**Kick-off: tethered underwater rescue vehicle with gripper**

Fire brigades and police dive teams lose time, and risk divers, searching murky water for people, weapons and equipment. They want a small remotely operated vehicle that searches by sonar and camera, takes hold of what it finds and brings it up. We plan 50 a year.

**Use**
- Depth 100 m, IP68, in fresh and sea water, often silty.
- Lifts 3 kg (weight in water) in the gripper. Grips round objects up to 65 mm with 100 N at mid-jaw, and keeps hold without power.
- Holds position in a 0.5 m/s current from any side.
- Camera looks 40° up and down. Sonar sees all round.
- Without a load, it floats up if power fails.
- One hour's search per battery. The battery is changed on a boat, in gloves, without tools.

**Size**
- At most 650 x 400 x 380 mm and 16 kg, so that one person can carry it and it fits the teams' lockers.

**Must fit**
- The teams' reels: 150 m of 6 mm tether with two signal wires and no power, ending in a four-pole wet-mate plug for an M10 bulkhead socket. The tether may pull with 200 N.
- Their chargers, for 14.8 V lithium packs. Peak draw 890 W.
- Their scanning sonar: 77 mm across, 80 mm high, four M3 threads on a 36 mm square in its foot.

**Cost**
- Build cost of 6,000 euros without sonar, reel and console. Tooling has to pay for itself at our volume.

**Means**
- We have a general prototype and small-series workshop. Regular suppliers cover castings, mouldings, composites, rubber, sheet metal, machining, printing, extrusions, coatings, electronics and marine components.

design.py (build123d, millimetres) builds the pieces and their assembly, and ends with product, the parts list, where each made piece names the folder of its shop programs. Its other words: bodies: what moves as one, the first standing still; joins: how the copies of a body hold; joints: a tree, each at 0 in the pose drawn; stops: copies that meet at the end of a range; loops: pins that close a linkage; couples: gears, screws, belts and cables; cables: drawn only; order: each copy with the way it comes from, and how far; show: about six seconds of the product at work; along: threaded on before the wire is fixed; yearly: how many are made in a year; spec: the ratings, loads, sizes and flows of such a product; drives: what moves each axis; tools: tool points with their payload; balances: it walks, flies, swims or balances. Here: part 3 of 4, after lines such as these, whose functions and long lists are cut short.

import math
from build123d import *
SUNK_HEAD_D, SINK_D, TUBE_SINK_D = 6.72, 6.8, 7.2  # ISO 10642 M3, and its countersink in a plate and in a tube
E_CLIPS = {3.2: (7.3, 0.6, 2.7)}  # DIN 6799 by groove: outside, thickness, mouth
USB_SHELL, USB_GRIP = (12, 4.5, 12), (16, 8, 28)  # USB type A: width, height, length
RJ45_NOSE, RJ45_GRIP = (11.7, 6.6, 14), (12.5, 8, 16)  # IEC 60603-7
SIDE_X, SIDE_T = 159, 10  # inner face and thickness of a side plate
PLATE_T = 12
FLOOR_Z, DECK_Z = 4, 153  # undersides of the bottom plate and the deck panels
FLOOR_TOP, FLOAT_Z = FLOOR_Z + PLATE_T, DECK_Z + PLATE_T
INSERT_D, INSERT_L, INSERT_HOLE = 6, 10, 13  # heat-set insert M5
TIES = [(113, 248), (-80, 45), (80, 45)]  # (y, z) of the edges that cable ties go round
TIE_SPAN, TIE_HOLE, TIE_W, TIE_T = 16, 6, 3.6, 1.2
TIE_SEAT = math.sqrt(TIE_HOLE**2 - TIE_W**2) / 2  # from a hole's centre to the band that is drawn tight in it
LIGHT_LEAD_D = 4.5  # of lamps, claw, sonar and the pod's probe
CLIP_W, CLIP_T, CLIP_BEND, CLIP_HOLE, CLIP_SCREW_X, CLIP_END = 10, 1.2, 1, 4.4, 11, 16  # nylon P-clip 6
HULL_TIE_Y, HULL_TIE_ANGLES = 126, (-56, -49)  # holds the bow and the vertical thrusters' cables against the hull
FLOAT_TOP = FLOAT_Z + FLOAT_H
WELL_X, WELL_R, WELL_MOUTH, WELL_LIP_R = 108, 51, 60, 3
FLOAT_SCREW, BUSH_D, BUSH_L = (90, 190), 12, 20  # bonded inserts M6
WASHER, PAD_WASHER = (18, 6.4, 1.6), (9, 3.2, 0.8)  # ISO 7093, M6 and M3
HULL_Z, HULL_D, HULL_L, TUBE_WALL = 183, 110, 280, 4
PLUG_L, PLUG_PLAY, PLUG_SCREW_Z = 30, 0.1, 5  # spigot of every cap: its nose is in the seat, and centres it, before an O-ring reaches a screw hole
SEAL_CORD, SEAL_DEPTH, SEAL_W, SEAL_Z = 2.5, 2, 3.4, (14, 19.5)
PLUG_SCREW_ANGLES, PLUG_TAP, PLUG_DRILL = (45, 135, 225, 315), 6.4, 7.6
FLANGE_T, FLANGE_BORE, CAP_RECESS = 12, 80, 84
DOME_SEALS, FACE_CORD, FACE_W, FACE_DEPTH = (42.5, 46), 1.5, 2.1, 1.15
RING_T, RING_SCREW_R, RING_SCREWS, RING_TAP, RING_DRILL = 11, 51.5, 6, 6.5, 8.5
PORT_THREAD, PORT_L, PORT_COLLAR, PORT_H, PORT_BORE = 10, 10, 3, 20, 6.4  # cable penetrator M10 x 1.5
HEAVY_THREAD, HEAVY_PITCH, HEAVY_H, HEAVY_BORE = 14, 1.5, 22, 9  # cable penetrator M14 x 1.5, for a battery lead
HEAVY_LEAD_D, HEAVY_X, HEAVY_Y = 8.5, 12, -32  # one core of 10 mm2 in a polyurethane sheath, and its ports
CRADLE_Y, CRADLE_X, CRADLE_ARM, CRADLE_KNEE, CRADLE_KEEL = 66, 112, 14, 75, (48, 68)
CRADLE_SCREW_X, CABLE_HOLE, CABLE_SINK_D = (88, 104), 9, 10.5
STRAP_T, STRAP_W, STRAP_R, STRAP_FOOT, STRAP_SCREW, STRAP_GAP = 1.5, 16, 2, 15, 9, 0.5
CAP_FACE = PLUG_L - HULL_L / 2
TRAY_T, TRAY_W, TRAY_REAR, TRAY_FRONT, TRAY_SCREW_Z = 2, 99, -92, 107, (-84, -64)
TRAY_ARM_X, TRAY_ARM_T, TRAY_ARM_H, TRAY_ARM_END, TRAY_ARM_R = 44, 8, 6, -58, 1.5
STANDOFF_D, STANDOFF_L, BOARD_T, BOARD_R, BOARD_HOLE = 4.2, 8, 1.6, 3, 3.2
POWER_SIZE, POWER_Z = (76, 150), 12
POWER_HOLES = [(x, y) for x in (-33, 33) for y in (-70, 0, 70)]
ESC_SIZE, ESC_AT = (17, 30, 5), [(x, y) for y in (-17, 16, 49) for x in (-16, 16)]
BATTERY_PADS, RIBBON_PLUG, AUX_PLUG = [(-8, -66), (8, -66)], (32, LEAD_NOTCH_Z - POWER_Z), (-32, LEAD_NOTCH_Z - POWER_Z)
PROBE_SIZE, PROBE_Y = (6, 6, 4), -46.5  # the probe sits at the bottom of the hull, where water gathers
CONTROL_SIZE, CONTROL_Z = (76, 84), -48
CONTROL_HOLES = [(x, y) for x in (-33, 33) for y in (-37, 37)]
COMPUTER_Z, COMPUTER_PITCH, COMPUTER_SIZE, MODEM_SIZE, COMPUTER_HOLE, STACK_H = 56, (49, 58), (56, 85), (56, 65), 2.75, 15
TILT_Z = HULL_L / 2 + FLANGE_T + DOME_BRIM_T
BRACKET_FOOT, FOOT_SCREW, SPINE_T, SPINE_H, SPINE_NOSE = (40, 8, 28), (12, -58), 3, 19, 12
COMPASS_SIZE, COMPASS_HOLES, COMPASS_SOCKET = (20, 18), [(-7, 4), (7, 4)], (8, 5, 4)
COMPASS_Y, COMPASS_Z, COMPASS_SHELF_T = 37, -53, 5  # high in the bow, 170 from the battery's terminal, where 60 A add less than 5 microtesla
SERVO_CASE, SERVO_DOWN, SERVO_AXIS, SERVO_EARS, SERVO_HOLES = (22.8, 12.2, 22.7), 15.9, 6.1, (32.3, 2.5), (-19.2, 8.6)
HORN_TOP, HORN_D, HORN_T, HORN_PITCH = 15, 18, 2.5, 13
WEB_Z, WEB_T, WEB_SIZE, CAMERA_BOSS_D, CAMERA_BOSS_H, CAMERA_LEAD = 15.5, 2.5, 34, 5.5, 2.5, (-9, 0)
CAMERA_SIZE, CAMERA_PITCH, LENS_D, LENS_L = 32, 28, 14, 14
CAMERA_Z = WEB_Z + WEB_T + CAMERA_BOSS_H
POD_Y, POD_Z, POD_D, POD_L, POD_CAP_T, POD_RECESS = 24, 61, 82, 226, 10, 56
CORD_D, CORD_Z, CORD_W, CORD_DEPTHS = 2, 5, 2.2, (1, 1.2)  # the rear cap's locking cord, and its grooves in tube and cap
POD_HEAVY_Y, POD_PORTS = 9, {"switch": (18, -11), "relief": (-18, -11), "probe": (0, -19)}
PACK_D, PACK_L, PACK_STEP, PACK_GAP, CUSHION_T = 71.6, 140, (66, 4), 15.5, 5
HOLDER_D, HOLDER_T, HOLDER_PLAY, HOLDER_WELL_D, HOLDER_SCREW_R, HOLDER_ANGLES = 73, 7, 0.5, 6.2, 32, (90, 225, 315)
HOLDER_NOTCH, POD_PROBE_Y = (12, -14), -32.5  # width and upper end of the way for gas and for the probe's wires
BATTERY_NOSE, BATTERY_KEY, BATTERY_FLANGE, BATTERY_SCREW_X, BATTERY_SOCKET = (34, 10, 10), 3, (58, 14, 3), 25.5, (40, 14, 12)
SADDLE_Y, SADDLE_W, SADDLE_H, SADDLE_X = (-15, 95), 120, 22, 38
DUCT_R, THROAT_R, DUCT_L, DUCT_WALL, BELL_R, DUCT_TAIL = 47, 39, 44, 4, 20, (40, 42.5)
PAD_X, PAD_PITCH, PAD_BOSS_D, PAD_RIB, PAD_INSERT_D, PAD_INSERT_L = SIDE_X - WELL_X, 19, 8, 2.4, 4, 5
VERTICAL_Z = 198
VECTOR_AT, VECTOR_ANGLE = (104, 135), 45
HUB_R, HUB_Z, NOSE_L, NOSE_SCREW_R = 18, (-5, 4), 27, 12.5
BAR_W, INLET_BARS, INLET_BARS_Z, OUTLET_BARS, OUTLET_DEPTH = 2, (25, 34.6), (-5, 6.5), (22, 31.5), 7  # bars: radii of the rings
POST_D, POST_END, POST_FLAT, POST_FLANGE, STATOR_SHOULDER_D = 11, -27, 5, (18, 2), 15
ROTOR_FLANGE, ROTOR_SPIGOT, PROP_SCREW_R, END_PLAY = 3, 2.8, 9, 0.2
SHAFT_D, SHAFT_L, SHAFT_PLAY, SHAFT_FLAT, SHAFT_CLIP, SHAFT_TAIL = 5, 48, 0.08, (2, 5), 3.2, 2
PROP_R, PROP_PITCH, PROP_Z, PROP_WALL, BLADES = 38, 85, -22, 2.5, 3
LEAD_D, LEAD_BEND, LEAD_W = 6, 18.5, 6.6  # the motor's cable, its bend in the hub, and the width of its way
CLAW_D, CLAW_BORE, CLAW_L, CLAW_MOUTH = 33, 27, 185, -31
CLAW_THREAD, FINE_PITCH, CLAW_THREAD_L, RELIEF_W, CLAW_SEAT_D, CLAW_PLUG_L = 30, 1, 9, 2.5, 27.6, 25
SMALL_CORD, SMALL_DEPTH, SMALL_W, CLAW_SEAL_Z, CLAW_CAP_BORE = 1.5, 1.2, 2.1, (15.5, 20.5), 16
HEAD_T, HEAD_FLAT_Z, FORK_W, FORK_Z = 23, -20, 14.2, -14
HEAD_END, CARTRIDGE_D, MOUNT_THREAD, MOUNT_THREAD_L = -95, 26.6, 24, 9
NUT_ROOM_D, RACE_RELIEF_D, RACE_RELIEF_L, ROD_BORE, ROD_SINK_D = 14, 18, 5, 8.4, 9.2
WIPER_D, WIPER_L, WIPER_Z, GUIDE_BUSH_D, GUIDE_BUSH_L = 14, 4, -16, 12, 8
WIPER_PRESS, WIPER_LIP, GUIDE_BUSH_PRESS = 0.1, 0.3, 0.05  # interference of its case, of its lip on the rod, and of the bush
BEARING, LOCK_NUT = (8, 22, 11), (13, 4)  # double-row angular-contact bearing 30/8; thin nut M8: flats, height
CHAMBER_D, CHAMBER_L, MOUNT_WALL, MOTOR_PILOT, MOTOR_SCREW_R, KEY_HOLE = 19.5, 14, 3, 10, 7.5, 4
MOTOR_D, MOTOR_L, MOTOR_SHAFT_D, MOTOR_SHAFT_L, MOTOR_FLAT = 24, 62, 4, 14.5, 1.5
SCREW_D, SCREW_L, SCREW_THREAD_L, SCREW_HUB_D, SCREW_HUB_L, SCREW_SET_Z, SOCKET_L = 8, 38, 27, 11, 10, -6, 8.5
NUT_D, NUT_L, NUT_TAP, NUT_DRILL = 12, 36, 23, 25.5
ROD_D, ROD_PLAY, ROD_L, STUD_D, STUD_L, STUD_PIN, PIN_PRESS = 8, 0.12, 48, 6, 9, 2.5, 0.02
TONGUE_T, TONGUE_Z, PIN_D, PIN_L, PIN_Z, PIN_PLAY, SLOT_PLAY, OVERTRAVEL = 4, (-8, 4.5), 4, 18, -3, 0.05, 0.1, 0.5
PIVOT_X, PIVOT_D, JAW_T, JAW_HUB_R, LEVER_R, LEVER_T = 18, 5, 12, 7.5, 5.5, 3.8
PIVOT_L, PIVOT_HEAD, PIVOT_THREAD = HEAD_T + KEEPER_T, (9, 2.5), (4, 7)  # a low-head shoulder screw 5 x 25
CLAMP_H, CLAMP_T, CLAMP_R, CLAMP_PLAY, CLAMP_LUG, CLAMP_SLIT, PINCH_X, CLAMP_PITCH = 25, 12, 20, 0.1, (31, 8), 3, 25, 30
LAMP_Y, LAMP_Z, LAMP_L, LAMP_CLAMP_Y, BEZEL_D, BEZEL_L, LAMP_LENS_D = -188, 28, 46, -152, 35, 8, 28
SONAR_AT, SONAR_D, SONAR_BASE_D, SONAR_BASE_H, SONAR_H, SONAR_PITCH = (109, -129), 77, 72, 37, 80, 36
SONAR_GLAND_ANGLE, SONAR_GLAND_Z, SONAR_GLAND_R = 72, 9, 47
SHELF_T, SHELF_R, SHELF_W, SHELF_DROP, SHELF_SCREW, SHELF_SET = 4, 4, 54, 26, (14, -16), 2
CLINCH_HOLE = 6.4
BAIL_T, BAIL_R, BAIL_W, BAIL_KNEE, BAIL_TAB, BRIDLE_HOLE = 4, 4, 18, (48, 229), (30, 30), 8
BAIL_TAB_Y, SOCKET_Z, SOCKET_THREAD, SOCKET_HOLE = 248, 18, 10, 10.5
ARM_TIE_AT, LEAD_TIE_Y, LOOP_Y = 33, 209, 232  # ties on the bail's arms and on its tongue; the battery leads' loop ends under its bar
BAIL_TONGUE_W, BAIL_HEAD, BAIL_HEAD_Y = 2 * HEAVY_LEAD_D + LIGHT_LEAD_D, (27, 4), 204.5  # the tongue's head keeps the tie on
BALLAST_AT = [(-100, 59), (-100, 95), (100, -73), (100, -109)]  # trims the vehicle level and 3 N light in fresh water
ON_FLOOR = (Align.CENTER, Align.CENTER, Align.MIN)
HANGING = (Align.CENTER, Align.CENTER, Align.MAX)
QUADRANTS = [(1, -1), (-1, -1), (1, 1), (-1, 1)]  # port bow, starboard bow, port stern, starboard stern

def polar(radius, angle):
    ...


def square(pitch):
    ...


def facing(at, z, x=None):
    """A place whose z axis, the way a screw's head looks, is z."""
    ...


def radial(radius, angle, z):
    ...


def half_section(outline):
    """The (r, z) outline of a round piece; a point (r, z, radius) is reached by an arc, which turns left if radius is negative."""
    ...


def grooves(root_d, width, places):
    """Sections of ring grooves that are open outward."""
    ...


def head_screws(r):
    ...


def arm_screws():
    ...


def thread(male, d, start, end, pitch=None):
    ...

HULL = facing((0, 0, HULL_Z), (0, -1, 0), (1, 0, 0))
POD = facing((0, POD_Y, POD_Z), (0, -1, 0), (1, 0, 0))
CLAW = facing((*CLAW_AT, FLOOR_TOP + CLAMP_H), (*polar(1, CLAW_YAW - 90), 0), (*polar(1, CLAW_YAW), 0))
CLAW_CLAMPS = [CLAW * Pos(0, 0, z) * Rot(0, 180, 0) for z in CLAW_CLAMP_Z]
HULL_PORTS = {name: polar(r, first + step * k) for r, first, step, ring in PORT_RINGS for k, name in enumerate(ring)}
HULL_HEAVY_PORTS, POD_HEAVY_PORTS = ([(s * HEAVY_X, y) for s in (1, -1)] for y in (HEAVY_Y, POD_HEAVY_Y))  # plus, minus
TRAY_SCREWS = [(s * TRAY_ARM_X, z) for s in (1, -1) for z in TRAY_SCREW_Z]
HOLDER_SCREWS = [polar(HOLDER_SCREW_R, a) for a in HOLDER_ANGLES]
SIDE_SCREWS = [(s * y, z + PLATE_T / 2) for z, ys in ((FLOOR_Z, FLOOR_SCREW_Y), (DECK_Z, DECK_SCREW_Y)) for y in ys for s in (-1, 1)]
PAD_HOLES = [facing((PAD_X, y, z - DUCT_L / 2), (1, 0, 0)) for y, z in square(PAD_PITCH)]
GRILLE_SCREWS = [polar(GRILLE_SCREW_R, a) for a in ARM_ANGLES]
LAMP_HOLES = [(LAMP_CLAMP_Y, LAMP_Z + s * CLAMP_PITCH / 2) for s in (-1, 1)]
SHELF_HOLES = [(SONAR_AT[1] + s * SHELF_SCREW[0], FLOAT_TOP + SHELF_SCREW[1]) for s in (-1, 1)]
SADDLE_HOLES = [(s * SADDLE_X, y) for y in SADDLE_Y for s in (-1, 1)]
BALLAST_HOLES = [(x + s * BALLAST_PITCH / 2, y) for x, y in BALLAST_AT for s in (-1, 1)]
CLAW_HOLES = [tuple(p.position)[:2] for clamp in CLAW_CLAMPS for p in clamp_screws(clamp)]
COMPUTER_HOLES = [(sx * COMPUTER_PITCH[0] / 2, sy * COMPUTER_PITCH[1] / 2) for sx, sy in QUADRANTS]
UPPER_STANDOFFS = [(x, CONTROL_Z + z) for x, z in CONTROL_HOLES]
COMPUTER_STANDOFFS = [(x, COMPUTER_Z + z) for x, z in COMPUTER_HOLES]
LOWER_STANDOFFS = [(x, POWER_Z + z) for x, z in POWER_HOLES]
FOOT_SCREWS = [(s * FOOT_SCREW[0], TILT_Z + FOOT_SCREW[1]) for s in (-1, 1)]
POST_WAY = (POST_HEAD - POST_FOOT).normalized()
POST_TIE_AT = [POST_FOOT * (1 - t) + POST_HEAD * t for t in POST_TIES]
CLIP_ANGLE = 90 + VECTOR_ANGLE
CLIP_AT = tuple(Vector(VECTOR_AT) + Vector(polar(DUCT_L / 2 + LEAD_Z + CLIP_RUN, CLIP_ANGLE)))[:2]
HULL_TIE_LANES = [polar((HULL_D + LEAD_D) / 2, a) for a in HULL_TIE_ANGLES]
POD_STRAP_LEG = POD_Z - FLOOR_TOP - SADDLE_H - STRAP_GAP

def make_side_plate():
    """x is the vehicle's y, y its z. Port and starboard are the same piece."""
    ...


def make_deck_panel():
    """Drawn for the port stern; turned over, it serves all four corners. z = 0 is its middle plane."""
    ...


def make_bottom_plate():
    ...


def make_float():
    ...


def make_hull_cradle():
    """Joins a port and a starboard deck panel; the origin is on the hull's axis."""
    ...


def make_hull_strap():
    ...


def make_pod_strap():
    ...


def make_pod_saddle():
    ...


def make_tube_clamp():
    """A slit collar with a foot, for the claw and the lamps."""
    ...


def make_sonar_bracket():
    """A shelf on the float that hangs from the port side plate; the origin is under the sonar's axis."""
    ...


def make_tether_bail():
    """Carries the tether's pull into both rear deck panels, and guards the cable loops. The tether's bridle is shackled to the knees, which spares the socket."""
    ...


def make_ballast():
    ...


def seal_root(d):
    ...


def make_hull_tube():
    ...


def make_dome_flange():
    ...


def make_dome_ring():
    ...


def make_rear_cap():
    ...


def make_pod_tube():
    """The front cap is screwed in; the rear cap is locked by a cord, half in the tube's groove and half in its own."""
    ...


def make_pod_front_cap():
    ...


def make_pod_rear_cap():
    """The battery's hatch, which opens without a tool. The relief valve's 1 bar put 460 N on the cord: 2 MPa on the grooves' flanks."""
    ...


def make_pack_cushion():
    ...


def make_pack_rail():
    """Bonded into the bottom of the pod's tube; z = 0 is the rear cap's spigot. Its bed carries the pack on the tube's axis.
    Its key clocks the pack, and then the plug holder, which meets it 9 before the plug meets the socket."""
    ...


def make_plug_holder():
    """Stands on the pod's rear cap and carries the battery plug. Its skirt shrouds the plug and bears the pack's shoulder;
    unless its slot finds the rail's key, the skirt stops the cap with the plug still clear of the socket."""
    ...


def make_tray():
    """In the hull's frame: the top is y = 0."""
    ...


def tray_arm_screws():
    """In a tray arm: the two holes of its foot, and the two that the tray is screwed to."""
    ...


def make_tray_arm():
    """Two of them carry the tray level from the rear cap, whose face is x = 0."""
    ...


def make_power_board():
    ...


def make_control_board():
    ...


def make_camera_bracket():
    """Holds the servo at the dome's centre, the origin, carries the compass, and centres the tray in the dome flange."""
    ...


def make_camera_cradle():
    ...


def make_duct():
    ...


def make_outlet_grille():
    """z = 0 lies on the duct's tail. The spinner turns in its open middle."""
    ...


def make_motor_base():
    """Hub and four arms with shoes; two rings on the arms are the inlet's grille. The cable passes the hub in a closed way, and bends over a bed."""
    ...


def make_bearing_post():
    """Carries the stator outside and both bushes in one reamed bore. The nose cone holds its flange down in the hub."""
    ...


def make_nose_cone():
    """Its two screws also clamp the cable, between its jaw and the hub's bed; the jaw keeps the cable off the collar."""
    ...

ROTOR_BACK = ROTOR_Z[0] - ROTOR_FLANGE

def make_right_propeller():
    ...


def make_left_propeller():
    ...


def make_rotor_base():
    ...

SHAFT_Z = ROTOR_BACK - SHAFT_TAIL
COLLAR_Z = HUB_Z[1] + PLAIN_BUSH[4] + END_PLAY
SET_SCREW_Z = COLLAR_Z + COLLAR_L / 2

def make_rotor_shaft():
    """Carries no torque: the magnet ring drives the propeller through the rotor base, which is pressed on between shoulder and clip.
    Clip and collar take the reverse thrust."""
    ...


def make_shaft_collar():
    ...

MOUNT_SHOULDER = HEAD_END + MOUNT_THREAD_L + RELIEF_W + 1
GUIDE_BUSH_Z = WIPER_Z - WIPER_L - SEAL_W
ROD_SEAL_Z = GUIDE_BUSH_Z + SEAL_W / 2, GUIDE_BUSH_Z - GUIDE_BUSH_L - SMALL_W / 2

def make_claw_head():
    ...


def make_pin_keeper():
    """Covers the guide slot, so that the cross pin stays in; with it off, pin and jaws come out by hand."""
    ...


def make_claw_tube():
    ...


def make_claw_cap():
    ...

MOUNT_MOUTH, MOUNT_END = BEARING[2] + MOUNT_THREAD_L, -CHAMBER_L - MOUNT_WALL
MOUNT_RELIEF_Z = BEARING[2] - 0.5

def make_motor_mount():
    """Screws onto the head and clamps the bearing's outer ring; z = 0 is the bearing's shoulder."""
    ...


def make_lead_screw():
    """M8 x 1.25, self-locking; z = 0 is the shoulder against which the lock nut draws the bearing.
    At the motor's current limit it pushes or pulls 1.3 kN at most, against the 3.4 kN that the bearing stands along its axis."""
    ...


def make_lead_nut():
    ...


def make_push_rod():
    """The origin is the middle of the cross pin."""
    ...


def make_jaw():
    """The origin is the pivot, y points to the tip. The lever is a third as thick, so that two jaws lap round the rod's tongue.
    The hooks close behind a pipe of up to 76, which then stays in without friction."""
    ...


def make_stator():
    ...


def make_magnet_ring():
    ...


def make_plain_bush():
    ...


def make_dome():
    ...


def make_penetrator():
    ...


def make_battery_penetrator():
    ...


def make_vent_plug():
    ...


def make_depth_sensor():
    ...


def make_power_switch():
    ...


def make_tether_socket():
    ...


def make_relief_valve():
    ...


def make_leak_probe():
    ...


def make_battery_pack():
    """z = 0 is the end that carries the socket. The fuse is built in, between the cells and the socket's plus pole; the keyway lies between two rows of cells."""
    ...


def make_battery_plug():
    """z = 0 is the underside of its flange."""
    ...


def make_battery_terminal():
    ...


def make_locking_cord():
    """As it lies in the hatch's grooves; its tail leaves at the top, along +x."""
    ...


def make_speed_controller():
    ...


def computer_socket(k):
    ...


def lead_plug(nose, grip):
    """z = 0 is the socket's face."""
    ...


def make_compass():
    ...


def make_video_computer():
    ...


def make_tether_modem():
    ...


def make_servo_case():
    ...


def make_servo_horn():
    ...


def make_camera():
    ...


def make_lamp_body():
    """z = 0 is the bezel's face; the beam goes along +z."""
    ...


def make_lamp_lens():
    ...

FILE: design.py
def make_sonar_base():
    with BuildPart() as base:
        Cylinder(SONAR_BASE_D / 2, SONAR_BASE_H, align=ON_FLOOR)
        with Locations(radial(SONAR_GLAND_R, SONAR_GLAND_ANGLE, SONAR_GLAND_Z)):
            Cylinder(6, SONAR_GLAND_R - SONAR_BASE_D / 2 + 2, align=HANGING)
        with Locations([(x, y, 0) for x, y in square(SONAR_PITCH)]):
            Cylinder(3 / 2, 7, align=ON_FLOOR, mode=Mode.SUBTRACT)
        with Locations((0, 0, SONAR_BASE_H)):
            Hole(4.05, 8)
    return base.part


def make_sonar_cap():
    with BuildPart() as cap:
        Cylinder(SONAR_D / 2, SONAR_H - SONAR_BASE_H, align=ON_FLOOR)
        fillet(cap.edges().filter_by(GeomType.CIRCLE), 2.5)
        Cylinder(SONAR_BASE_D / 2 - 3, SONAR_H - SONAR_BASE_H - 4, align=ON_FLOOR, mode=Mode.SUBTRACT)
    return cap.part


def make_sonar_transducer():
    with BuildPart() as head:
        with Locations((0, 0, -8)):
            Cylinder(4, 16, align=ON_FLOOR)
        with Locations((0, 0, 8)):
            Box(52, 14, 22, align=ON_FLOOR)
    return head.part


def make_claw_motor():
    with BuildPart() as motor:
        Cylinder(MOTOR_D / 2, MOTOR_L, align=HANGING)
        revolve(grooves(MOTOR_D - 1, 0.6, (-26, -52)), Axis.Z, mode=Mode.SUBTRACT)  # gearbox, motor, driver
        Cylinder(MOTOR_PILOT / 2 - 0.02, 2, align=ON_FLOOR)
        with PolarLocations(MOTOR_SCREW_R, 3, 60):
            Hole(2 / 2, 4.5)
        Hole(MOTOR_SHAFT_D / 2 + 0.03, 6)
    return motor.part


def make_claw_motor_shaft():
    with BuildPart() as shaft:
        with Locations((0, 0, -6)):
            Cylinder(MOTOR_SHAFT_D / 2 - 0.005, MOTOR_SHAFT_L + 6, align=ON_FLOOR)
        with Locations((MOTOR_FLAT, 0, 4)):
            Box(2, MOTOR_SHAFT_D, MOTOR_SHAFT_L, align=(Align.MIN, Align.CENTER, Align.MIN), mode=Mode.SUBTRACT)
    return shaft.part


def make_bearing_outer_ring():
    """With the two seals, which lie below its faces."""
    _, outside, width = BEARING
    ring, lip, sunk = outside / 2 - 1.5, 6.5, 0.5
    with BuildPart() as outer:
        revolve(half_section([(lip, sunk), (ring, sunk), (ring, 0), (outside / 2, 0), (outside / 2, width), (ring, width), (ring, width - sunk), (lip, width - sunk)]), Axis.Z)
    return outer.part


def make_rod_wiper():
    """z = 0 is its wet face, with the lip."""
    r, lip = (WIPER_D + WIPER_PRESS) / 2, (ROD_D - WIPER_LIP) / 2
    with BuildPart() as wiper:
        revolve(half_section([(r, 0), (r, 0.3 - WIPER_L), (r - 0.3, -WIPER_L), (ROD_BORE / 2, -WIPER_L), (ROD_BORE / 2, -1.5), (lip, -0.5), (lip, 0),
                              (lip + 0.6, 0), (lip + 1.3, -2), (r - 1, -2), (r - 1, 0)]), Axis.Z)
    return wiper.part


def tie(bundle, head):
    """A cable tie drawn tight round the outline bundle, with its tail cut off; head: the (x, y) of the bundle's side, toward +x, on which its head lies."""
    with BuildPart() as band:
        with BuildSketch():
            add(offset(bundle, TIE_T, mode=Mode.PRIVATE))
            add(bundle, mode=Mode.SUBTRACT)
        extrude(amount=TIE_W / 2, both=True)
        with Locations((head[0] + TIE_T / 2, head[1])):
            Box(3 + TIE_T / 2, 5, TIE_W + 2, align=(Align.MIN, Align.CENTER, Align.CENTER))
    return band.part


def square_tie(x0, x1, height):
    """y = 0 is the top of what it holds."""
    with BuildSketch() as bundle:
        with Locations((x0, 0)):
            Rectangle(x1 - x0, height, align=(Align.MIN, Align.MAX))
    return tie(bundle.sketch, (x1, -3))


def make_cable_tie():
    """Round a side plate and the cables on its inner face; x = 0 is that face, y = 0 the plate's edge."""
    return square_tie(-LIGHT_LEAD_D - 1, SIDE_T, TIE_SPAN - TIE_SEAT)


def make_bail_tie():
    """Round an arm of the bail and the cables under it."""
    return square_tie(-BAIL_W / 2, BAIL_W / 2, BAIL_T + LIGHT_LEAD_D)


def make_lead_tie():
    """Round the bail's tongue, the two battery leads and the probe's cable."""
    return square_tie(-BAIL_TONGUE_W / 2, BAIL_TONGUE_W / 2, BAIL_T + HEAVY_LEAD_D + 0.5)


def make_hull_tie():
    """Round the hull and the four cables that lie against it."""
    r, (first, last) = HULL_D / 2, HULL_TIE_ANGLES
    span = math.degrees(math.acos((HULL_D - LEAD_D) / (HULL_D + LEAD_D)))  # from a cable to where the band meets the tube
    under, between, over = first - span, (first + last) / 2, last + span
    rim = [Vector(lane) + Vector(polar(LEAD_D / 2, a)) for lane, ends in zip(HULL_TIE_LANES, ((under, between), (between, over))) for a in ends]
    with BuildSketch() as bundle:
        with BuildLine():
            CenterArc((0, 0), r, -90, under + 90)
            Line(polar(r, under), rim[0])
            RadiusArc(rim[0], rim[1], -LEAD_D / 2)
            Line(rim[1], rim[2])
            RadiusArc(rim[2], rim[3], -LEAD_D / 2)
            Line(rim[3], polar(r, over))
            CenterArc((0, 0), r, over, 90 - over)
            mirror(about=Plane.YZ)
        make_face()
    return tie(bundle.sketch.rotate(Axis.Z, 90), (r, 0))  # the head lies under the keel


def make_cable_clip():
    """A P-clip; the cable runs along y, and the legs lie on z = 0."""
    r, bend = (LEAD_D + CLIP_T) / 2, CLIP_BEND + CLIP_T / 2
    middle, leg = r + CLIP_T / 2, 1.5 * CLIP_T + 0.2
    fall = math.degrees(math.asin((middle - leg - bend) / (r + bend)))
    root = (r + bend) * math.cos(math.radians(fall))
    with BuildPart() as clip:
        with BuildLine(Plane.XZ) as path:
            Line((CLIP_END, CLIP_T / 2), (0, CLIP_T / 2))
            CenterArc((0, middle), r, -90, -270 - fall)
            CenterArc((root, leg + bend), bend, 180 - fall, 90 + fall)
            Line((root, leg), (CLIP_END, leg))
        with BuildSketch(Plane(origin=(CLIP_END, 0, CLIP_T / 2), x_dir=(0, 1, 0), z_dir=(-1, 0, 0))):
            Rectangle(CLIP_W, CLIP_T)
        sweep(path=path.line)
        with Locations((CLIP_SCREW_X, 0)):
            Cylinder(CLIP_HOLE / 2, CLIP_W, mode=Mode.SUBTRACT)
        fillet(clip.edges().filter_by(Axis.Z).group_by(Axis.X)[-1], 0.4 * CLIP_W)
    return clip.part


# ================================================================ standard parts
def screw(d, length, head, socket):
    """head: its (r, z) outline from the shank outward and up."""
    tip, top = 0.12 * d, head[-1][1]
    with BuildPart() as part:
        revolve(half_section([(0, -length), (d / 2 - tip, -length), (d / 2, tip - length), *head, (0, top)]), Axis.Z)
        with BuildSketch(Plane.XY.offset(top)):
            RegularPolygon(socket / 2, 6, major_radius=False)
        extrude(amount=-0.4 * d, mode=Mode.SUBTRACT)
    return part.part


def cap_screw(d, length):
    r = {2: 1.9, 3: 2.75, 4: 3.5}[d]
    return screw(d, length, [(d / 2, 0), (r, 0), (r, 0.9 * d), (r - 0.1 * d, d)], 0.75 * d)


def button_screw(d, length):
    r = {2.5: 2.35, 3: 2.85, 5: 4.75, 6: 5.25}[d]
    return screw(d, length, [(d / 2, 0), (r, 0), (r, 0.08 * d), (0.4 * d, 0.55 * d, -d)], 0.6 * d)


def countersunk_screw(d, length):
    return screw(d, length, [(d / 2, -0.62 * d), (1.12 * d, 0)], 2 * d / 3)


def tapping_screw(d, length):
    return screw(d, length, [(d / 2, 0), (0.95 * d, 0), (0.95 * d, 0.48 * d), (0.62 * d, 0.83 * d)], 0.7 * d)


def set_screw(d, length):
    return screw(d, length, [(d / 2, 0)], d / 2)


def make_jaw_pivot():
    (d, length), (head, height), r = PIVOT_THREAD, PIVOT_HEAD, PIVOT_D / 2 - 0.02
    return screw(d, PIVOT_L + length, [(d / 2, -PIVOT_L), (r, -PIVOT_L), (r, 0), (head / 2, 0), (head / 2, height - 0.5), (head / 2 - 0.5, height)], 2.5)


def sleeve(outside, bore, low, high):
    with BuildPart() as part:
        revolve(half_section([(bore / 2, low), (outside / 2, low), (outside / 2, high), (bore / 2, high)]), Axis.Z)
    return part.part


def nut(d, flats, height):
    with BuildPart() as part:
        with BuildSketch():
            RegularPolygon(flats / 2, 6, major_radius=False)
        extrude(amount=height)
        Hole(d / 2)
    return part.part


def make_clinch_nut():
    with BuildPart() as part:
        Cylinder(4.35, 2, align=ON_FLOOR)
        Cylinder(CLINCH_HOLE / 2, 0.9, align=HANGING)
        Hole(5 / 2)
    return part.part


def make_stack_spacer():
    with BuildPart() as spacer:
        with BuildSketch():
            RegularPolygon(2.5, 6, major_radius=False)
        extrude(amount=STACK_H)
        Cylinder(2.5 / 2, 6, align=HANGING)
        with Locations((0, 0, STACK_H)):
            Hole(2.5 / 2, 5)
    return spacer.part


def e_clip(groove):
    outside, t, mouth = E_CLIPS[groove]
    with BuildPart() as clip:
        with BuildSketch():
            Circle(outside / 2)
            Circle(groove / 2, mode=Mode.SUBTRACT)
            Rectangle(outside, mouth, align=(Align.MIN, Align.CENTER), mode=Mode.SUBTRACT)
        extrude(amount=t)
    return clip.part


def o_ring(bore, cord):
    with BuildPart() as ring:
        Torus((bore + cord) / 2, cord / 2)
    return ring.part


def dowel(d, length):
    with BuildPart() as pin:
        Cylinder(d / 2, length, align=ON_FLOOR)
        chamfer(pin.edges().filter_by(GeomType.CIRCLE), d / 10)
    return pin.part


# ================================================================ where the copies stand
UP, DOWN = (0, 0, 1), (0, 0, -1)
ABOUT = Rot(0, 180, 0)
OVER = Rot(180, 0, 0)

SIDES = [facing((x, 0, 0), (1, 0, 0), (0, 1, 0)) for x in (SIDE_X, -SIDE_X - SIDE_T)]
PANELS = [facing((0, 0, DECK_Z + PLATE_T / 2), (0, 0, sx * sy), (sx, 0, 0)) for sx, sy in QUADRANTS]
CRADLES = [HULL * Pos(0, 0, s * CRADLE_Y) for s in (1, -1)]
SADDLES = [POD * Pos(0, 0, POD_Y - y) for y in SADDLE_Y]
LAMPS = [facing((s * (SIDE_X - CLAMP_H), LAMP_Y, LAMP_Z), (0, -1, 0), (1, 0, 0)) for s in (1, -1)]
LAMP_CLAMPS = [facing((s * (SIDE_X - CLAMP_H), LAMP_CLAMP_Y, LAMP_Z), (0, -s, 0), UP) for s in (1, -1)]
SHELF = Pos(*SONAR_AT, FLOAT_TOP)
SONAR = SHELF * Pos(0, 0, SHELF_T)
BAIL = Pos(0, 0, DECK_Z - BAIL_T)
TETHER = BAIL * facing((0, BAIL_TAB_Y, SOCKET_Z), (0, 1, 0), (1, 0, 0))

VECTORS = [facing((sx * VECTOR_AT[0], sy * VECTOR_AT[1], DECK_Z - PAD_X), (*polar(sy, 90 + sx * sy * VECTOR_ANGLE), 0), UP) * Pos(0, 0, DUCT_L / 2) for sx, sy in QUADRANTS]
DUCTS = VECTORS + [facing((s * WELL_X, 0, VERTICAL_Z), UP, (s, 0, 0)) for s in (1, -1)]
MOTORS = [duct * Rot(0, 0, a) for duct, a in zip(DUCTS, (-90, 90, 180, 180, 0, 0))]  # each base is clocked so that its cable leaves the right way
THRUSTER_NAMES = ["port bow", "starboard bow", "port stern", "starboard stern", "port vertical", "starboard vertical"]
RIGHT_HANDED, LEFT_HANDED = (0, 3, 4), (1, 2, 5)

PADS = [duct * hole * Pos(0, 0, PLATE_T if k < len(VECTORS) else SIDE_T) for k, duct in enumerate(DUCTS) for hole in PAD_HOLES]
DECK_PADS, SIDE_PADS = PADS[:4 * len(VECTORS)], PADS[4 * len(VECTORS):]

BOW_END, STERN_END = HULL * Pos(0, 0, HULL_L / 2), HULL * ABOUT * Pos(0, 0, HULL_L / 2)
POD_ENDS = [POD * Pos(0, 0, POD_L / 2), POD * ABOUT * Pos(0, 0, POD_L / 2)]
DOME = BOW_END * Pos(0, 0, FLANGE_T)
PORTS = {name: STERN_END * Pos(x, y, FLANGE_T) for name, (x, y) in HULL_PORTS.items()}
POD_FITTINGS = {name: POD_ENDS[1] * Pos(x, y, POD_CAP_T) for name, (x, y) in POD_PORTS.items()}
HEAVY_PORTS = [STERN_END * Pos(x, y, FLANGE_T) for x, y in HULL_HEAVY_PORTS] + [POD_ENDS[1] * Pos(x, y, POD_CAP_T) for x, y in POD_HEAVY_PORTS]

TRAY_ARMS = [HULL * facing((s * TRAY_ARM_X, 0, CAP_FACE), (-1, 0, 0), UP) for s in (1, -1)]
BOARD_Y = STANDOFF_L - TRAY_T
POWER = HULL * facing((0, -STANDOFF_L, POWER_Z), (0, -1, 0), (1, 0, 0))
CONTROL = HULL * facing((0, BOARD_Y, CONTROL_Z), (0, 1, 0), (-1, 0, 0))
TERMINAL = POWER * Pos(0, BATTERY_PADS[0][1], BOARD_T)
MODEM = HULL * facing((0, BOARD_Y, COMPUTER_Z), (0, 1, 0), (-1, 0, 0))
COMPUTER = MODEM * Pos(0, 0, BOARD_T + STACK_H)  # on top, where its sockets stand clear of the control board's plugs
ETHERNET_PLUG, CAMERA_PLUG = (COMPUTER * computer_socket(k) for k in (0, 1))
PROBE = HULL * Pos(0, PROBE_Y, CAP_FACE)
TILT = HULL * Pos(0, 0, TILT_Z)
SERVO = TILT * facing((0, 0, 0), (1, 0, 0), UP)
COMPASS = TILT * facing((0, COMPASS_Y, COMPASS_Z), (0, 1, 0), (-1, 0, 0))
HOLDER = POD_ENDS[1] * Pos(0, 0, -PLUG_L) * ABOUT
BATTERY_PLUG = HOLDER * Pos(0, POD_HEAVY_Y, HOLDER_T)
POD_PROBE = HOLDER * Pos(0, POD_PROBE_Y, 0)
PACK_END = POD_ENDS[1] * Pos(0, 0, -PLUG_L - HOLDER_T - PACK_GAP)

ROD = CLAW * Pos(0, 0, PIN_Z)
LEAD_SCREW = CLAW * Pos(0, 0, HEAD_END - BEARING[2])
CLAW_MOTOR = LEAD_SCREW * Pos(0, 0, MOUNT_END)
CLAW_CAP = CLAW * Pos(0, 0, CLAW_MOUTH - CLAW_L) * ABOUT
CLAW_PORT = CLAW_CAP * Pos(0, 0, PORT_L)
JAWS = [CLAW * Rot(0, 0, a) * Pos(PIVOT_X, 0, 0) * Rot(90, 0, 0) for a in (0, 180)]
PIVOTS = [CLAW * facing((s * PIVOT_X, HEAD_T / 2, 0), (0, 1, 0)) for s in (1, -1)]
PENETRATORS = [port for name, port in PORTS.items() if name not in ("vent", "depth")] + [POD_FITTINGS["probe"], CLAW_PORT]
TIE_PLACES = [facing((s * SIDE_X, y, z), (0, -s, 0), (s, 0, 0)) for s, (y, z) in [(1, TIES[0])] + [(s, at) for s in (1, -1) for at in TIES[1:]]]
POST_TIE_PLACES = [facing((s * SIDE_X, at.X, at.Y), (0, s * POST_WAY.X, s * POST_WAY.Y), (s, 0, 0)) for s in (1, -1) for at in POST_TIE_AT]
ARM_WAY = (Vector(BAIL_KNEE) - Vector(FLOAT_SCREW)).normalized()


def on_arm(side, along, across=0, z=DECK_Z):
    """A point on an arm of the bail, from its screw; across counts toward the keel."""
    at = Vector(FLOAT_SCREW) + ARM_WAY * along + Vector(-ARM_WAY.Y, ARM_WAY.X) * across
    return side * at.X, at.Y, z


ARM_TIES = [facing(on_arm(s, ARM_TIE_AT), (-ARM_WAY.X, -s * ARM_WAY.Y, 0), (s * ARM_WAY.Y, -ARM_WAY.X, 0)) for s in (1, -1)]
LEAD_TIE = facing((0, LEAD_TIE_Y, DECK_Z), (0, -1, 0), (1, 0, 0))
HULL_TIE = HULL * Pos(0, 0, -HULL_TIE_Y) * Rot(0, 0, -90)
CLIPS = [facing((s * CLIP_AT[0], CLIP_AT[1], DECK_Z), DOWN, (s * polar(1, CLIP_ANGLE - 90)[0], polar(1, CLIP_ANGLE - 90)[1], 0)) for s in (1, -1)]


def on_sides(holes, outside=SIDE_T, sides=(1, -1)):
    return [facing((s * (SIDE_X + outside), y, z), (s, 0, 0)) for s in sides for y, z in holes]


def each(part, places, within=(Location(),)):
    """A copy at every place, and within each of those at every further one."""
    return [place * inner * part for place in places for inner in within]


if __name__ == "__main__":
    assembly = Compound(children=[
        Pos(0, 0, FLOOR_Z) * make_bottom_plate(),  # Bottom plate-1
        *each(make_side_plate(), SIDES),  # Side plate
        *each(make_deck_panel(), PANELS),  # Deck panel
        *each(sleeve(INSERT_D, 5, -INSERT_L, 0), on_sides(SIDE_SCREWS, 0)),  # Frame insert
        *each(button_screw(5, 20), on_sides(SIDE_SCREWS)),  # Frame screw
        Pos(0, 0, FLOAT_Z) * make_float(),  # Float-1
        *each(sleeve(BUSH_D, 6, 0, BUSH_L), [Pos(sx * FLOAT_SCREW[0], sy * FLOAT_SCREW[1], FLOAT_Z) for sx, sy in QUADRANTS]),  # Float insert
        *each(sleeve(*WASHER[:2], 0, WASHER[2]), [facing((s * FLOAT_SCREW[0], -FLOAT_SCREW[1], DECK_Z), DOWN) for s in (1, -1)]),  # Float washer
        *each(button_screw(6, 30), [facing((sx * FLOAT_SCREW[0], sy * FLOAT_SCREW[1], DECK_Z - (BAIL_T if sy > 0 else WASHER[2])), DOWN) for sx, sy in QUADRANTS]),  # Float screw
        *each(make_hull_cradle(), CRADLES),  # Hull cradle
        *each(button_screw(5, 25), [Pos(sx * x, sy * CRADLE_Y, FLOAT_Z) for sx, sy in QUADRANTS for x in CRADLE_SCREW_X]),  # Cradle screw
        *each(make_hull_strap(), CRADLES),  # Hull strap
        *each(cap_screw(4, 12), [Pos(sx * (HULL_D / 2 + STRAP_SCREW), sy * CRADLE_Y, DECK_Z + STRAP_GAP + STRAP_T) for sx, sy in QUADRANTS]),  # Strap screw
        *each(make_pod_saddle(), SADDLES),  # Pod saddle
        *each(make_pod_strap(), SADDLES),  # Pod strap
        *each(button_screw(5, 20), [facing((x, y, FLOOR_Z), DOWN) for x, y in SADDLE_HOLES]),  # Saddle screw
        *each(cap_screw(4, 12), [Pos(s * (POD_D / 2 + STRAP_SCREW), y, POD_Z - POD_STRAP_LEG + STRAP_T) for y in SADDLE_Y for s in (-1, 1)]),  # Strap screw
        *each(make_ballast(), [Pos(x, y, FLOOR_TOP) for x, y in BALLAST_AT]),  # Ballast
        *each(button_screw(5, 20), [facing((x, y, FLOOR_Z), DOWN) for x, y in BALLAST_HOLES]),  # Ballast screw
        *each(make_tube_clamp(), CLAW_CLAMPS + LAMP_CLAMPS),  # Tube clamp
        *each(button_screw(5, 20), [facing((x, y, FLOOR_Z), DOWN) for x, y in CLAW_HOLES] + on_sides(LAMP_HOLES)),  # Clamp screw
        *each(cap_screw(4, 16), CLAW_CLAMPS + LAMP_CLAMPS, [facing((PINCH_X, CLAMP_LUG[1], 0), (0, 1, 0))]),  # Pinch screw
        *each(make_lamp_body(), LAMPS),  # Lamp body
        *each(make_lamp_lens(), LAMPS),  # Lamp lens
        SHELF * make_sonar_bracket(),  # Sonar bracket-1
        *each(make_clinch_nut(), [p * OVER for p in on_sides(SHELF_HOLES, -SHELF_T, (1,))]),  # Clinch nut
        *each(button_screw(5, 16), on_sides(SHELF_HOLES, sides=(1,))),  # Bracket screw
        SONAR * make_sonar_base(),  # Sonar base-1
        SONAR * Pos(0, 0, SONAR_BASE_H) * make_sonar_cap(),  # Sonar cap-1
        SONAR * Pos(0, 0, SONAR_BASE_H) * make_sonar_transducer(),  # Sonar transducer-1
        *each(countersunk_screw(3, 10), [SHELF * facing((x, y, (SINK_D - SUNK_HEAD_D) / 2), DOWN) for x, y in square(SONAR_PITCH)]),  # Sonar screw
        BAIL * make_tether_bail(),  # Tether bail-1
        TETHER * make_tether_socket(),  # Tether socket-1
        TETHER * Pos(0, 0, -BAIL_T) * OVER * nut(SOCKET_THREAD, 16, 5),  # Socket nut-1
        *each(make_cable_tie(), TIE_PLACES),  # Cable tie
        *each(make_cable_tie(), POST_TIE_PLACES),  # Post tie
        *each(make_bail_tie(), ARM_TIES),  # Bail tie
        LEAD_TIE * make_lead_tie(),  # Lead tie-1
        HULL_TIE * make_hull_tie(),  # Hull tie-1
        *each(make_cable_clip(), CLIPS),  # Cable clip
        *each(tapping_screw(3.9, 13), CLIPS, [Pos(CLIP_SCREW_X, 0, 2 * CLIP_T + 0.2)]),  # Clip screw

        *each(make_duct(), DUCTS),  # Duct
        *each(sleeve(PAD_INSERT_D, 3, -PAD_INSERT_L, 0), DUCTS, PAD_HOLES),  # Duct insert
        *each(sleeve(*PAD_WASHER[:2], 0, PAD_WASHER[2]), PADS),  # Thruster washer
        *each(button_screw(3, 20), DECK_PADS, [Pos(0, 0, PAD_WASHER[2])]),  # Deck thruster screw
        *each(button_screw(3, 16), SIDE_PADS, [Pos(0, 0, PAD_WASHER[2])]),  # Side thruster screw
        *each(make_motor_base(), MOTORS),  # Motor base
        *each(tapping_screw(2.9, 9.5), DUCTS, arm_screws()),  # Arm screw
        *each(make_outlet_grille(), DUCTS, [Pos(0, 0, -DUCT_L)]),  # Outlet grille
        *each(tapping_screw(2.9, 16), DUCTS, [facing((x, y, -DUCT_L - OUTLET_DEPTH), DOWN) for x, y in GRILLE_SCREWS]),  # Grille screw
        *each(make_bearing_post(), MOTORS),  # Bearing post
        *each(make_plain_bush(), MOTORS, [Pos(0, 0, HUB_Z[1]), Pos(0, 0, POST_END) * OVER]),  # Rotor bush
        *each(make_stator(), MOTORS),  # Stator
        *each(make_magnet_ring(), MOTORS),  # Magnet ring
        *each(make_rotor_base(), MOTORS, [Pos(0, 0, ROTOR_BACK)]),  # Rotor base
        *each(make_rotor_shaft(), MOTORS, [Pos(0, 0, SHAFT_Z)]),  # Rotor shaft
        *each(e_clip(SHAFT_CLIP), MOTORS, [Pos(0, 0, ROTOR_BACK) * OVER]),  # Shaft clip
        *each(make_shaft_collar(), MOTORS, [Pos(0, 0, COLLAR_Z)]),  # Shaft collar
        *each(set_screw(3, 4), MOTORS, [radial(SHAFT_FLAT[0] + 4, 0, SET_SCREW_Z)]),  # Collar screw
        *each(make_right_propeller(), [MOTORS[k] for k in RIGHT_HANDED]),  # Right propeller
        *each(make_left_propeller(), [MOTORS[k] for k in LEFT_HANDED]),  # Left propeller
        *each(button_screw(3, 8), MOTORS, [facing((s * PROP_SCREW_R, 0, ROTOR_BACK - PROP_WALL), DOWN) for s in (-1, 1)]),  # Propeller screw
        *each(make_nose_cone(), MOTORS, [Pos(0, 0, HUB_Z[1])]),  # Nose cone
        *each(tapping_screw(2.9, 13), MOTORS, [Pos(0, s * NOSE_SCREW_R, HUB_Z[1] + 6) for s in (-1, 1)]),  # Nose screw

        HULL * make_hull_tube(),  # Hull tube-1
        BOW_END * make_dome_flange(),  # Dome flange-1
        STERN_END * make_rear_cap(),  # Rear cap-1
        *each(o_ring(seal_root(HULL_D), SEAL_CORD), [BOW_END, STERN_END], [Pos(0, 0, -z) for z in SEAL_Z]),  # Hull seal
        *each(countersunk_screw(3, 8), [BOW_END, STERN_END], [radial((HULL_D - TUBE_SINK_D + SUNK_HEAD_D) / 2, a, -PLUG_SCREW_Z) for a in PLUG_SCREW_ANGLES]),  # Hull screw
        DOME * Pos(0, 0, FACE_CORD / 2 - FACE_DEPTH) * o_ring(2 * DOME_SEALS[0] - FACE_CORD, FACE_CORD),  # Inner dome seal-1
        DOME * Pos(0, 0, FACE_CORD / 2 - FACE_DEPTH) * o_ring(2 * DOME_SEALS[1] - FACE_CORD, FACE_CORD),  # Outer dome seal-1
        DOME * make_dome(),  # Dome-1
        DOME * make_dome_ring(),  # Dome ring-1
        *each(cap_screw(3, 16), [DOME * Pos(*polar(RING_SCREW_R, 30 + 360 / RING_SCREWS * k), RING_T) for k in range(RING_SCREWS)]),  # Ring screw
        *each(make_penetrator(), PENETRATORS),  # Penetrator
        *each(make_battery_penetrator(), HEAVY_PORTS),  # Battery penetrator
        PORTS["vent"] * make_vent_plug(),  # Vent plug-1
        PORTS["depth"] * make_depth_sensor(),  # Depth sensor-1
        POD_FITTINGS["switch"] * make_power_switch(),  # Power switch-1
        POD_FITTINGS["relief"] * make_relief_valve(),  # Relief valve-1
        *each(o_ring(PORT_THREAD, FACE_CORD), [*PORTS.values(), *POD_FITTINGS.values(), CLAW_PORT], [Pos(0, 0, FACE_DEPTH / 2)]),  # Port seal
        *each(o_ring(HEAVY_THREAD, FACE_CORD), HEAVY_PORTS, [Pos(0, 0, FACE_DEPTH / 2)]),  # Battery port seal

        *each(make_tray_arm(), TRAY_ARMS),  # Tray arm
        *each(cap_screw(3, 12), TRAY_ARMS, tray_arm_screws()[0]),  # Tray arm screw
        HULL * make_tray(),  # Tray-1
        *each(cap_screw(3, 8), [HULL * facing((x, 0, z), (0, 1, 0)) for x, z in TRAY_SCREWS]),  # Tray screw
        *each(sleeve(STANDOFF_D, 3, 0, STANDOFF_L), [HULL * facing((x, -TRAY_T, z), (0, 1, 0)) for x, z in UPPER_STANDOFFS] + [HULL * facing((x, 0, z), (0, -1, 0)) for x, z in LOWER_STANDOFFS]),  # Standoff
        *each(sleeve(STANDOFF_D, 2.5, 0, STANDOFF_L), [HULL * facing((x, -TRAY_T, z), (0, 1, 0)) for x, z in COMPUTER_STANDOFFS]),  # Computer standoff
        *each(make_leak_probe(), [PROBE, POD_PROBE]),  # Leak probe
        POWER * make_power_board(),  # Power board-1
        *each(make_speed_controller(), [POWER * Pos(x, y, BOARD_T) for x, y in ESC_AT]),  # Speed controller
        TERMINAL * make_battery_terminal(),  # Battery terminal-1
        CONTROL * make_control_board(),  # Control board-1
        MODEM * make_tether_modem(),  # Tether modem-1
        *each(make_stack_spacer(), [MODEM * Pos(x, y, BOARD_T) for x, y in COMPUTER_HOLES]),  # Stack spacer
        COMPUTER * make_video_computer(),  # Video computer-1
        ETHERNET_PLUG * lead_plug(RJ45_NOSE, RJ45_GRIP),  # Ethernet plug-1
        CAMERA_PLUG * lead_plug(USB_SHELL, USB_GRIP),  # Camera plug-1
        *each(button_screw(3, 6), [on * Pos(x, y, BOARD_T) for on, holes in ((POWER, POWER_HOLES), (CONTROL, CONTROL_HOLES)) for x, y in holes]),  # Board screw
        *each(button_screw(2.5, 6), [COMPUTER * Pos(x, y, BOARD_T) for x, y in COMPUTER_HOLES]),  # Computer screw
        TILT * make_camera_bracket(),  # Camera bracket-1
        *each(tapping_screw(2.9, 9.5), [HULL * facing((x, -TRAY_T, z), (0, -1, 0)) for x, z in FOOT_SCREWS]),  # Foot screw
        COMPASS * make_compass(),  # Compass-1
        *each(tapping_screw(2.2, 6.5), [COMPASS * Pos(x, y, BOARD_T) for x, y in COMPASS_HOLES]),  # Compass screw
        SERVO * make_servo_case(),  # Tilt servo-1
        SERVO * make_servo_horn(),  # Servo horn-1
        *each(cap_screw(2, 8), [SERVO * Pos(x, 0, SERVO_EARS[1]) for x in SERVO_HOLES]),  # Servo screw
        *each(nut(2, 4, 1.6), [SERVO * Pos(x, 0, -SPINE_T) * OVER * Rot(0, 0, 30) for x in SERVO_HOLES]),  # Servo nut
        TILT * make_camera_cradle(),  # Camera cradle-1
        *each(cap_screw(2, 5), [SERVO * Pos(s * HORN_PITCH / 2, 0, HORN_TOP + WEB_T) for s in (-1, 1)]),  # Horn screw
        TILT * Pos(0, 0, CAMERA_Z) * make_camera(),  # Camera-1
        *each(tapping_screw(2.2, 6.5), [TILT * Pos(x, y, CAMERA_Z + BOARD_T) for x, y in square(CAMERA_PITCH)]),  # Camera screw

        POD * make_pod_tube(),  # Pod tube-1
        POD_ENDS[0] * make_pod_front_cap(),  # Pod front cap-1
        POD_ENDS[1] * make_pod_rear_cap(),  # Pod rear cap-1
        *each(o_ring(seal_root(POD_D), SEAL_CORD), POD_ENDS, [Pos(0, 0, -z) for z in SEAL_Z]),  # Pod seal
        *each(countersunk_screw(3, 8), POD_ENDS[:1], [radial((POD_D - TUBE_SINK_D + SUNK_HEAD_D) / 2, a, -PLUG_SCREW_Z) for a in PLUG_SCREW_ANGLES]),  # Pod screw
        POD_ENDS[1] * Pos(0, 0, -CORD_Z) * make_locking_cord(),  # Locking cord-1
        HOLDER * make_pack_rail(),  # Pack rail-1
        HOLDER * make_plug_holder(),  # Plug holder-1
        *each(cap_screw(3, 12), [HOLDER * Pos(x, y, HOLDER_T) for x, y in HOLDER_SCREWS]),  # Holder screw
        BATTERY_PLUG * make_battery_plug(),  # Battery plug-1
        *each(tapping_screw(2.9, 9.5), [BATTERY_PLUG * Pos(s * BATTERY_SCREW_X, 0, BATTERY_FLANGE[2]) for s in (-1, 1)]),  # Plug screw
        PACK_END * make_battery_pack(),  # Battery pack-1
        POD_ENDS[0] * Pos(0, 0, -PLUG_L - CUSHION_T) * make_pack_cushion(),  # Pack cushion-1

        CLAW * make_claw_head(),  # Claw head-1
        CLAW * Pos(0, 0, CLAW_MOUTH) * make_claw_tube(),  # Claw tube-1
        *each(countersunk_screw(3, 6), [CLAW], head_screws((CLAW_D - SINK_D + SUNK_HEAD_D) / 2)),  # Head screw
        CLAW_CAP * make_claw_cap(),  # Claw cap-1
        *each(o_ring(25, SMALL_CORD), [CLAW * Pos(0, 0, CLAW_MOUTH), CLAW_CAP], [Pos(0, 0, -z) for z in CLAW_SEAL_Z]),  # Claw seal
        LEAD_SCREW * make_motor_mount(),  # Motor mount-1
        CLAW_MOTOR * make_claw_motor(),  # Claw motor-1
        CLAW_MOTOR * make_claw_motor_shaft(),  # Claw motor shaft-1
        *each(cap_screw(2, 6), [CLAW_MOTOR * Pos(*polar(MOTOR_SCREW_R, a), MOUNT_WALL) for a in (60, 180, 300)]),  # Motor screw
        LEAD_SCREW * make_bearing_outer_ring(),  # Bearing outer ring-1
        LEAD_SCREW * sleeve(12.5, BEARING[0], 0, BEARING[2]),  # Bearing inner ring-1
        LEAD_SCREW * make_lead_screw(),  # Lead screw-1
        LEAD_SCREW * Pos(0, 0, BEARING[2]) * nut(SCREW_D, *LOCK_NUT),  # Bearing nut-1
        LEAD_SCREW * radial(MOTOR_FLAT + 4, 0, SCREW_SET_Z) * set_screw(3, 4),  # Coupling screw-1
        ROD * Pos(0, 0, -ROD_L) * make_lead_nut(),  # Lead nut-1
        ROD * facing((0, -NUT_D / 2, -ROD_L - STUD_L / 2), (0, 1, 0)) * dowel(STUD_PIN, NUT_D),  # Nut pin-1
        ROD * make_push_rod(),  # Push rod-1
        CLAW * Pos(0, 0, WIPER_Z) * make_rod_wiper(),  # Rod wiper-1
        CLAW * Pos(0, 0, ROD_SEAL_Z[0]) * o_ring(ROD_D, SEAL_CORD),  # Rod seal-1
        CLAW * Pos(0, 0, GUIDE_BUSH_Z) * sleeve(GUIDE_BUSH_D + GUIDE_BUSH_PRESS, ROD_D, -GUIDE_BUSH_L, 0),  # Rod bush-1
        CLAW * Pos(0, 0, ROD_SEAL_Z[1]) * o_ring(ROD_D, SMALL_CORD),  # Inner rod seal-1
        ROD * facing((0, -HEAD_T / 2, 0), (0, 1, 0)) * dowel(PIN_D, PIN_L),  # Cross pin-1
        *each(make_jaw(), JAWS),  # Jaw
        *each(make_plain_bush(), JAWS, [Pos(0, 0, JAW_T / 2), Pos(0, 0, -JAW_T / 2) * OVER]),  # Jaw bush
        *each(make_jaw_pivot(), PIVOTS),  # Jaw pivot
        CLAW * facing((0, -HEAD_T / 2, 0), (0, -1, 0), (1, 0, 0)) * make_pin_keeper(),  # Pin keeper-1
        *each(nut(4, 7, 5), PIVOTS, [Pos(0, 0, -PIVOT_L) * OVER]),  # Pivot nut
    ])


# ================================================================ the product
def names(piece, *numbers):
    return [f"{piece}-{n}" for n in numbers]


def run(piece, count, group=0):
    """The copies of the group-th run of count."""
    return names(piece, *range(group * count + 1, (group + 1) * count + 1))


def point(place, *at):
    return [round(v, 3) for v in (place * Pos(*at)).position] if at else [round(v, 3) for v in place.position]


def way(place, *along):
    return [round(v, 6) for v in (place * Pos(*along)).position - place.position]


def made(folder, material, finish, **more):
    return {"folder": folder, "material": material, "finish": finish, **more}


def bought(name, material, finish, grams, **more):
    return {"bought": name, "material": material, "finish": finish, "grams": grams, **more}


def stainless(standard):
    return {"bought": standard, "material": "stainless steel 316", "finish": "stainless steel"}


def seal(bore, cord):
    return {"bought": f"ORING {bore:g}x{cord:g}", "material": "rubber NBR", "finish": "black rubber"}


def put(copies, source=None, travel=30, **more):
    copies = [copies] if isinstance(copies, str) else copies
    return {"put": copies, **({"from": list(source), "travel": travel} if source else {}), **more}


def stretched_on(copies):
    return put(copies, in_place="opened")


def radial_screws(piece, place, group, angles):
    return [put(copy, way(place, *polar(1, a), 0), 15) for copy, a in zip(run(piece, len(angles), group), angles)]


ALU, SHEET_ALU, STEEL, NYLON = "aluminium 6061-T6", "aluminium 5052-H32", "stainless steel 316", "PA12"
ANODISED, BLACK, BRIGHT = "#1e1e20 anodised aluminium", "black plastic", "stainless steel"
PORT_THREADS = [thread(True, PORT_THREAD, (0, 0, 0), (0, 0, -PORT_L))]
MOTOR_KIT = "flooded outer-rotor brushless motor kit 2616, potted stator and magnet ring, 14.8 V 14 A, 3000 rpm, 0.45 N m"
CLAW_BEARING = "double-row angular-contact ball bearing 30/8-2RS, 8 x 22 x 11, static rating 2.6 kN"
CLAW_GEAR_MOTOR = "brushless planetary gear motor 24 mm with Hall sensors and positioning driver, 14.8 V 3 A, 20:1, 400 rpm, 0.5 N m, 0.7 N m at its current limit"
SERVO_UNIT = "hobby servo micro 13 g, metal gears, 0.18 N m, round aluminium horn tapped M2"
SONAR_UNIT = "mechanical scanning imaging sonar 750 kHz with stepper motor, 11 to 25 V 5 W, RS-485, 300 m"
BUSH = bought("flanged plain bush 5 x 7 x 5, flange 11, plastic", "PPS with solid lubricant", "dark grey plastic", 0.25)  # takes up under 0.1% of water
LAMP_UNIT = "subsea LED lamp with driver, 14.8 V 15 W, 1500 lm, 300 m"

PIECES = {
    "Bottom plate": made("bottom_plate", "HDPE", BLACK),
    "Side plate": made("side_plate", "HDPE", BLACK),
    "Deck panel": made("deck_panel", "HDPE", BLACK),
    "Float": made("float", "foam", "#f0d814 paint"),  # subsea polyurethane of 240 kg/m3, 1.3 kg, which crushes at 4 MPa, four times the pressure at 100 m
    "Hull cradle": made("hull_cradle", ALU, ANODISED),
    "Hull strap": made("hull_strap", STEEL, BRIGHT),
    "Pod saddle": made("pod_saddle", ALU, ANODISED),
    "Pod strap": made("pod_strap", STEEL, BRIGHT),
    "Ballast": made("ballast", STEEL, BRIGHT),
    "Tube clamp": made("tube_clamp", ALU, ANODISED),

    "Sonar bracket": made("sonar_bracket", SHEET_ALU, ANODISED),
    "Tether bail": made("tether_bail", STEEL, BRIGHT),
    "Duct": made("duct", "PC", BLACK),
    "Motor base": made("motor_base", NYLON, BLACK),
    "Outlet grille": made("outlet_grille", NYLON, BLACK),
    "Bearing post": made("bearing_post", ALU, ANODISED),
    "Nose cone": made("nose_cone", NYLON, BLACK),
    "Right propeller": made("right_propeller", NYLON, BLACK),
    "Left propeller": made("left_propeller", NYLON, BLACK),
    "Rotor base": made("rotor_base", ALU, ANODISED),
    "Rotor shaft": made("rotor_shaft", STEEL, BRIGHT),
    "Shaft collar": made("shaft_collar", STEEL, BRIGHT),
    "Hull tube": made("hull_tube", ALU, ANODISED),
    "Dome flange": made("dome_flange", ALU, ANODISED),
    "Dome ring": made("dome_ring", ALU, ANODISED),
    "Rear cap": made("rear_cap", ALU, ANODISED),
    "Tray": made("tray", SHEET_ALU, "aluminium"),
    "Tray arm": made("tray_arm", ALU, "aluminium"),
    "Power board": made("power_board", "FR4", "green"),
    "Control board": made("control_board", "FR4", "green"),
    "Camera bracket": made("camera_bracket", NYLON, BLACK),
    "Camera cradle": made("camera_cradle", NYLON, BLACK),
    "Pod tube": made("pod_tube", ALU, ANODISED),
    "Pod front cap": made("pod_front_cap", ALU, ANODISED),
    "Pod rear cap": made("pod_rear_cap", ALU, ANODISED),
    "Plug holder": made("plug_holder", NYLON, BLACK),
    "Pack rail": made("pack_rail", NYLON, BLACK),
    "Pack cushion": made("pack_cushion", "foam", "dark grey foam"),  # closed-cell sponge, squeezed by 30%
    "Claw head": made("claw_head", ALU, ANODISED, threads=[thread(True, MOUNT_THREAD, (0, 0, HEAD_END), (0, 0, MOUNT_SHOULDER - RELIEF_W), FINE_PITCH)]),
    "Claw tube": made("claw_tube", ALU, ANODISED, threads=[thread(False, CLAW_THREAD, (0, 0, CLAW_THREAD_L - CLAW_L), (0, 0, -CLAW_L), FINE_PITCH)]),
    "Claw cap": made("claw_cap", ALU, ANODISED, threads=[thread(True, CLAW_THREAD, (0, 0, -CLAW_THREAD_L - 1.25), (0, 0, -RELIEF_W), FINE_PITCH)]),
    "Motor mount": made("motor_mount", ALU, "aluminium", threads=[thread(False, MOUNT_THREAD, (0, 0, MOUNT_MOUTH), (0, 0, MOUNT_RELIEF_Z + RELIEF_W), FINE_PITCH)]),
    "Lead screw": made("lead_screw", STEEL, BRIGHT, threads=[thread(True, SCREW_D, (0, 0, SCREW_L), (0, 0, SCREW_L - SCREW_THREAD_L))]),
    "Lead nut": made("lead_nut", "phosphor bronze", "bronze", threads=[thread(False, SCREW_D, (0, 0, -NUT_L), (0, 0, NUT_TAP - NUT_L))]),
    "Push rod": made("push_rod", STEEL, BRIGHT),
    "Jaw": made("jaw", ALU, "#3c3c3c anodised aluminium"),
    "Pin keeper": made("pin_keeper", STEEL, BRIGHT),

    "Stator": bought(MOTOR_KIT, "electrical steel and copper in epoxy", "dark green paint", 48),
    "Magnet ring": bought(MOTOR_KIT, "steel and neodymium, epoxy-coated", "black paint", 32),
    "Rotor bush": BUSH,
    "Jaw bush": BUSH,
    "Dome": bought("acrylic dome port 88 x 4 with brim, 300 m", "acrylic", "clear", 69),
    "Penetrator": bought("cable penetrator M10 x 1.5, compression gland for 4 to 6.3 mm cable, 300 m", ALU, ANODISED, 9, threads=PORT_THREADS),
    "Battery penetrator": bought("cable penetrator M14 x 1.5, compression gland for 7.5 to 8.8 mm cable, 300 m", ALU, ANODISED, 15,
                                 threads=[thread(True, HEAVY_THREAD, (0, 0, 0), (0, 0, -PORT_L), HEAVY_PITCH)]),
    "Vent plug": bought("vent and vacuum test plug M10 x 1.5", ALU, ANODISED, 7, threads=PORT_THREADS),
    "Depth sensor": bought("pressure and temperature sensor 30 bar, M10 x 1.5, 3.3 V, I2C", ALU, "#b02020 anodised aluminium", 7, threads=PORT_THREADS),
    "Power switch": bought("sealed rotary switch M10 x 1.5, 26 V 5 A, 300 m", ALU, "#b02020 anodised aluminium", 12, threads=PORT_THREADS),
    "Tether socket": bought("wet-mate bulkhead socket M10 x 1.5, 4 poles, keyed, with locking sleeve and moulded-on lead", STEEL, "black rubber", 22, threads=PORT_THREADS),
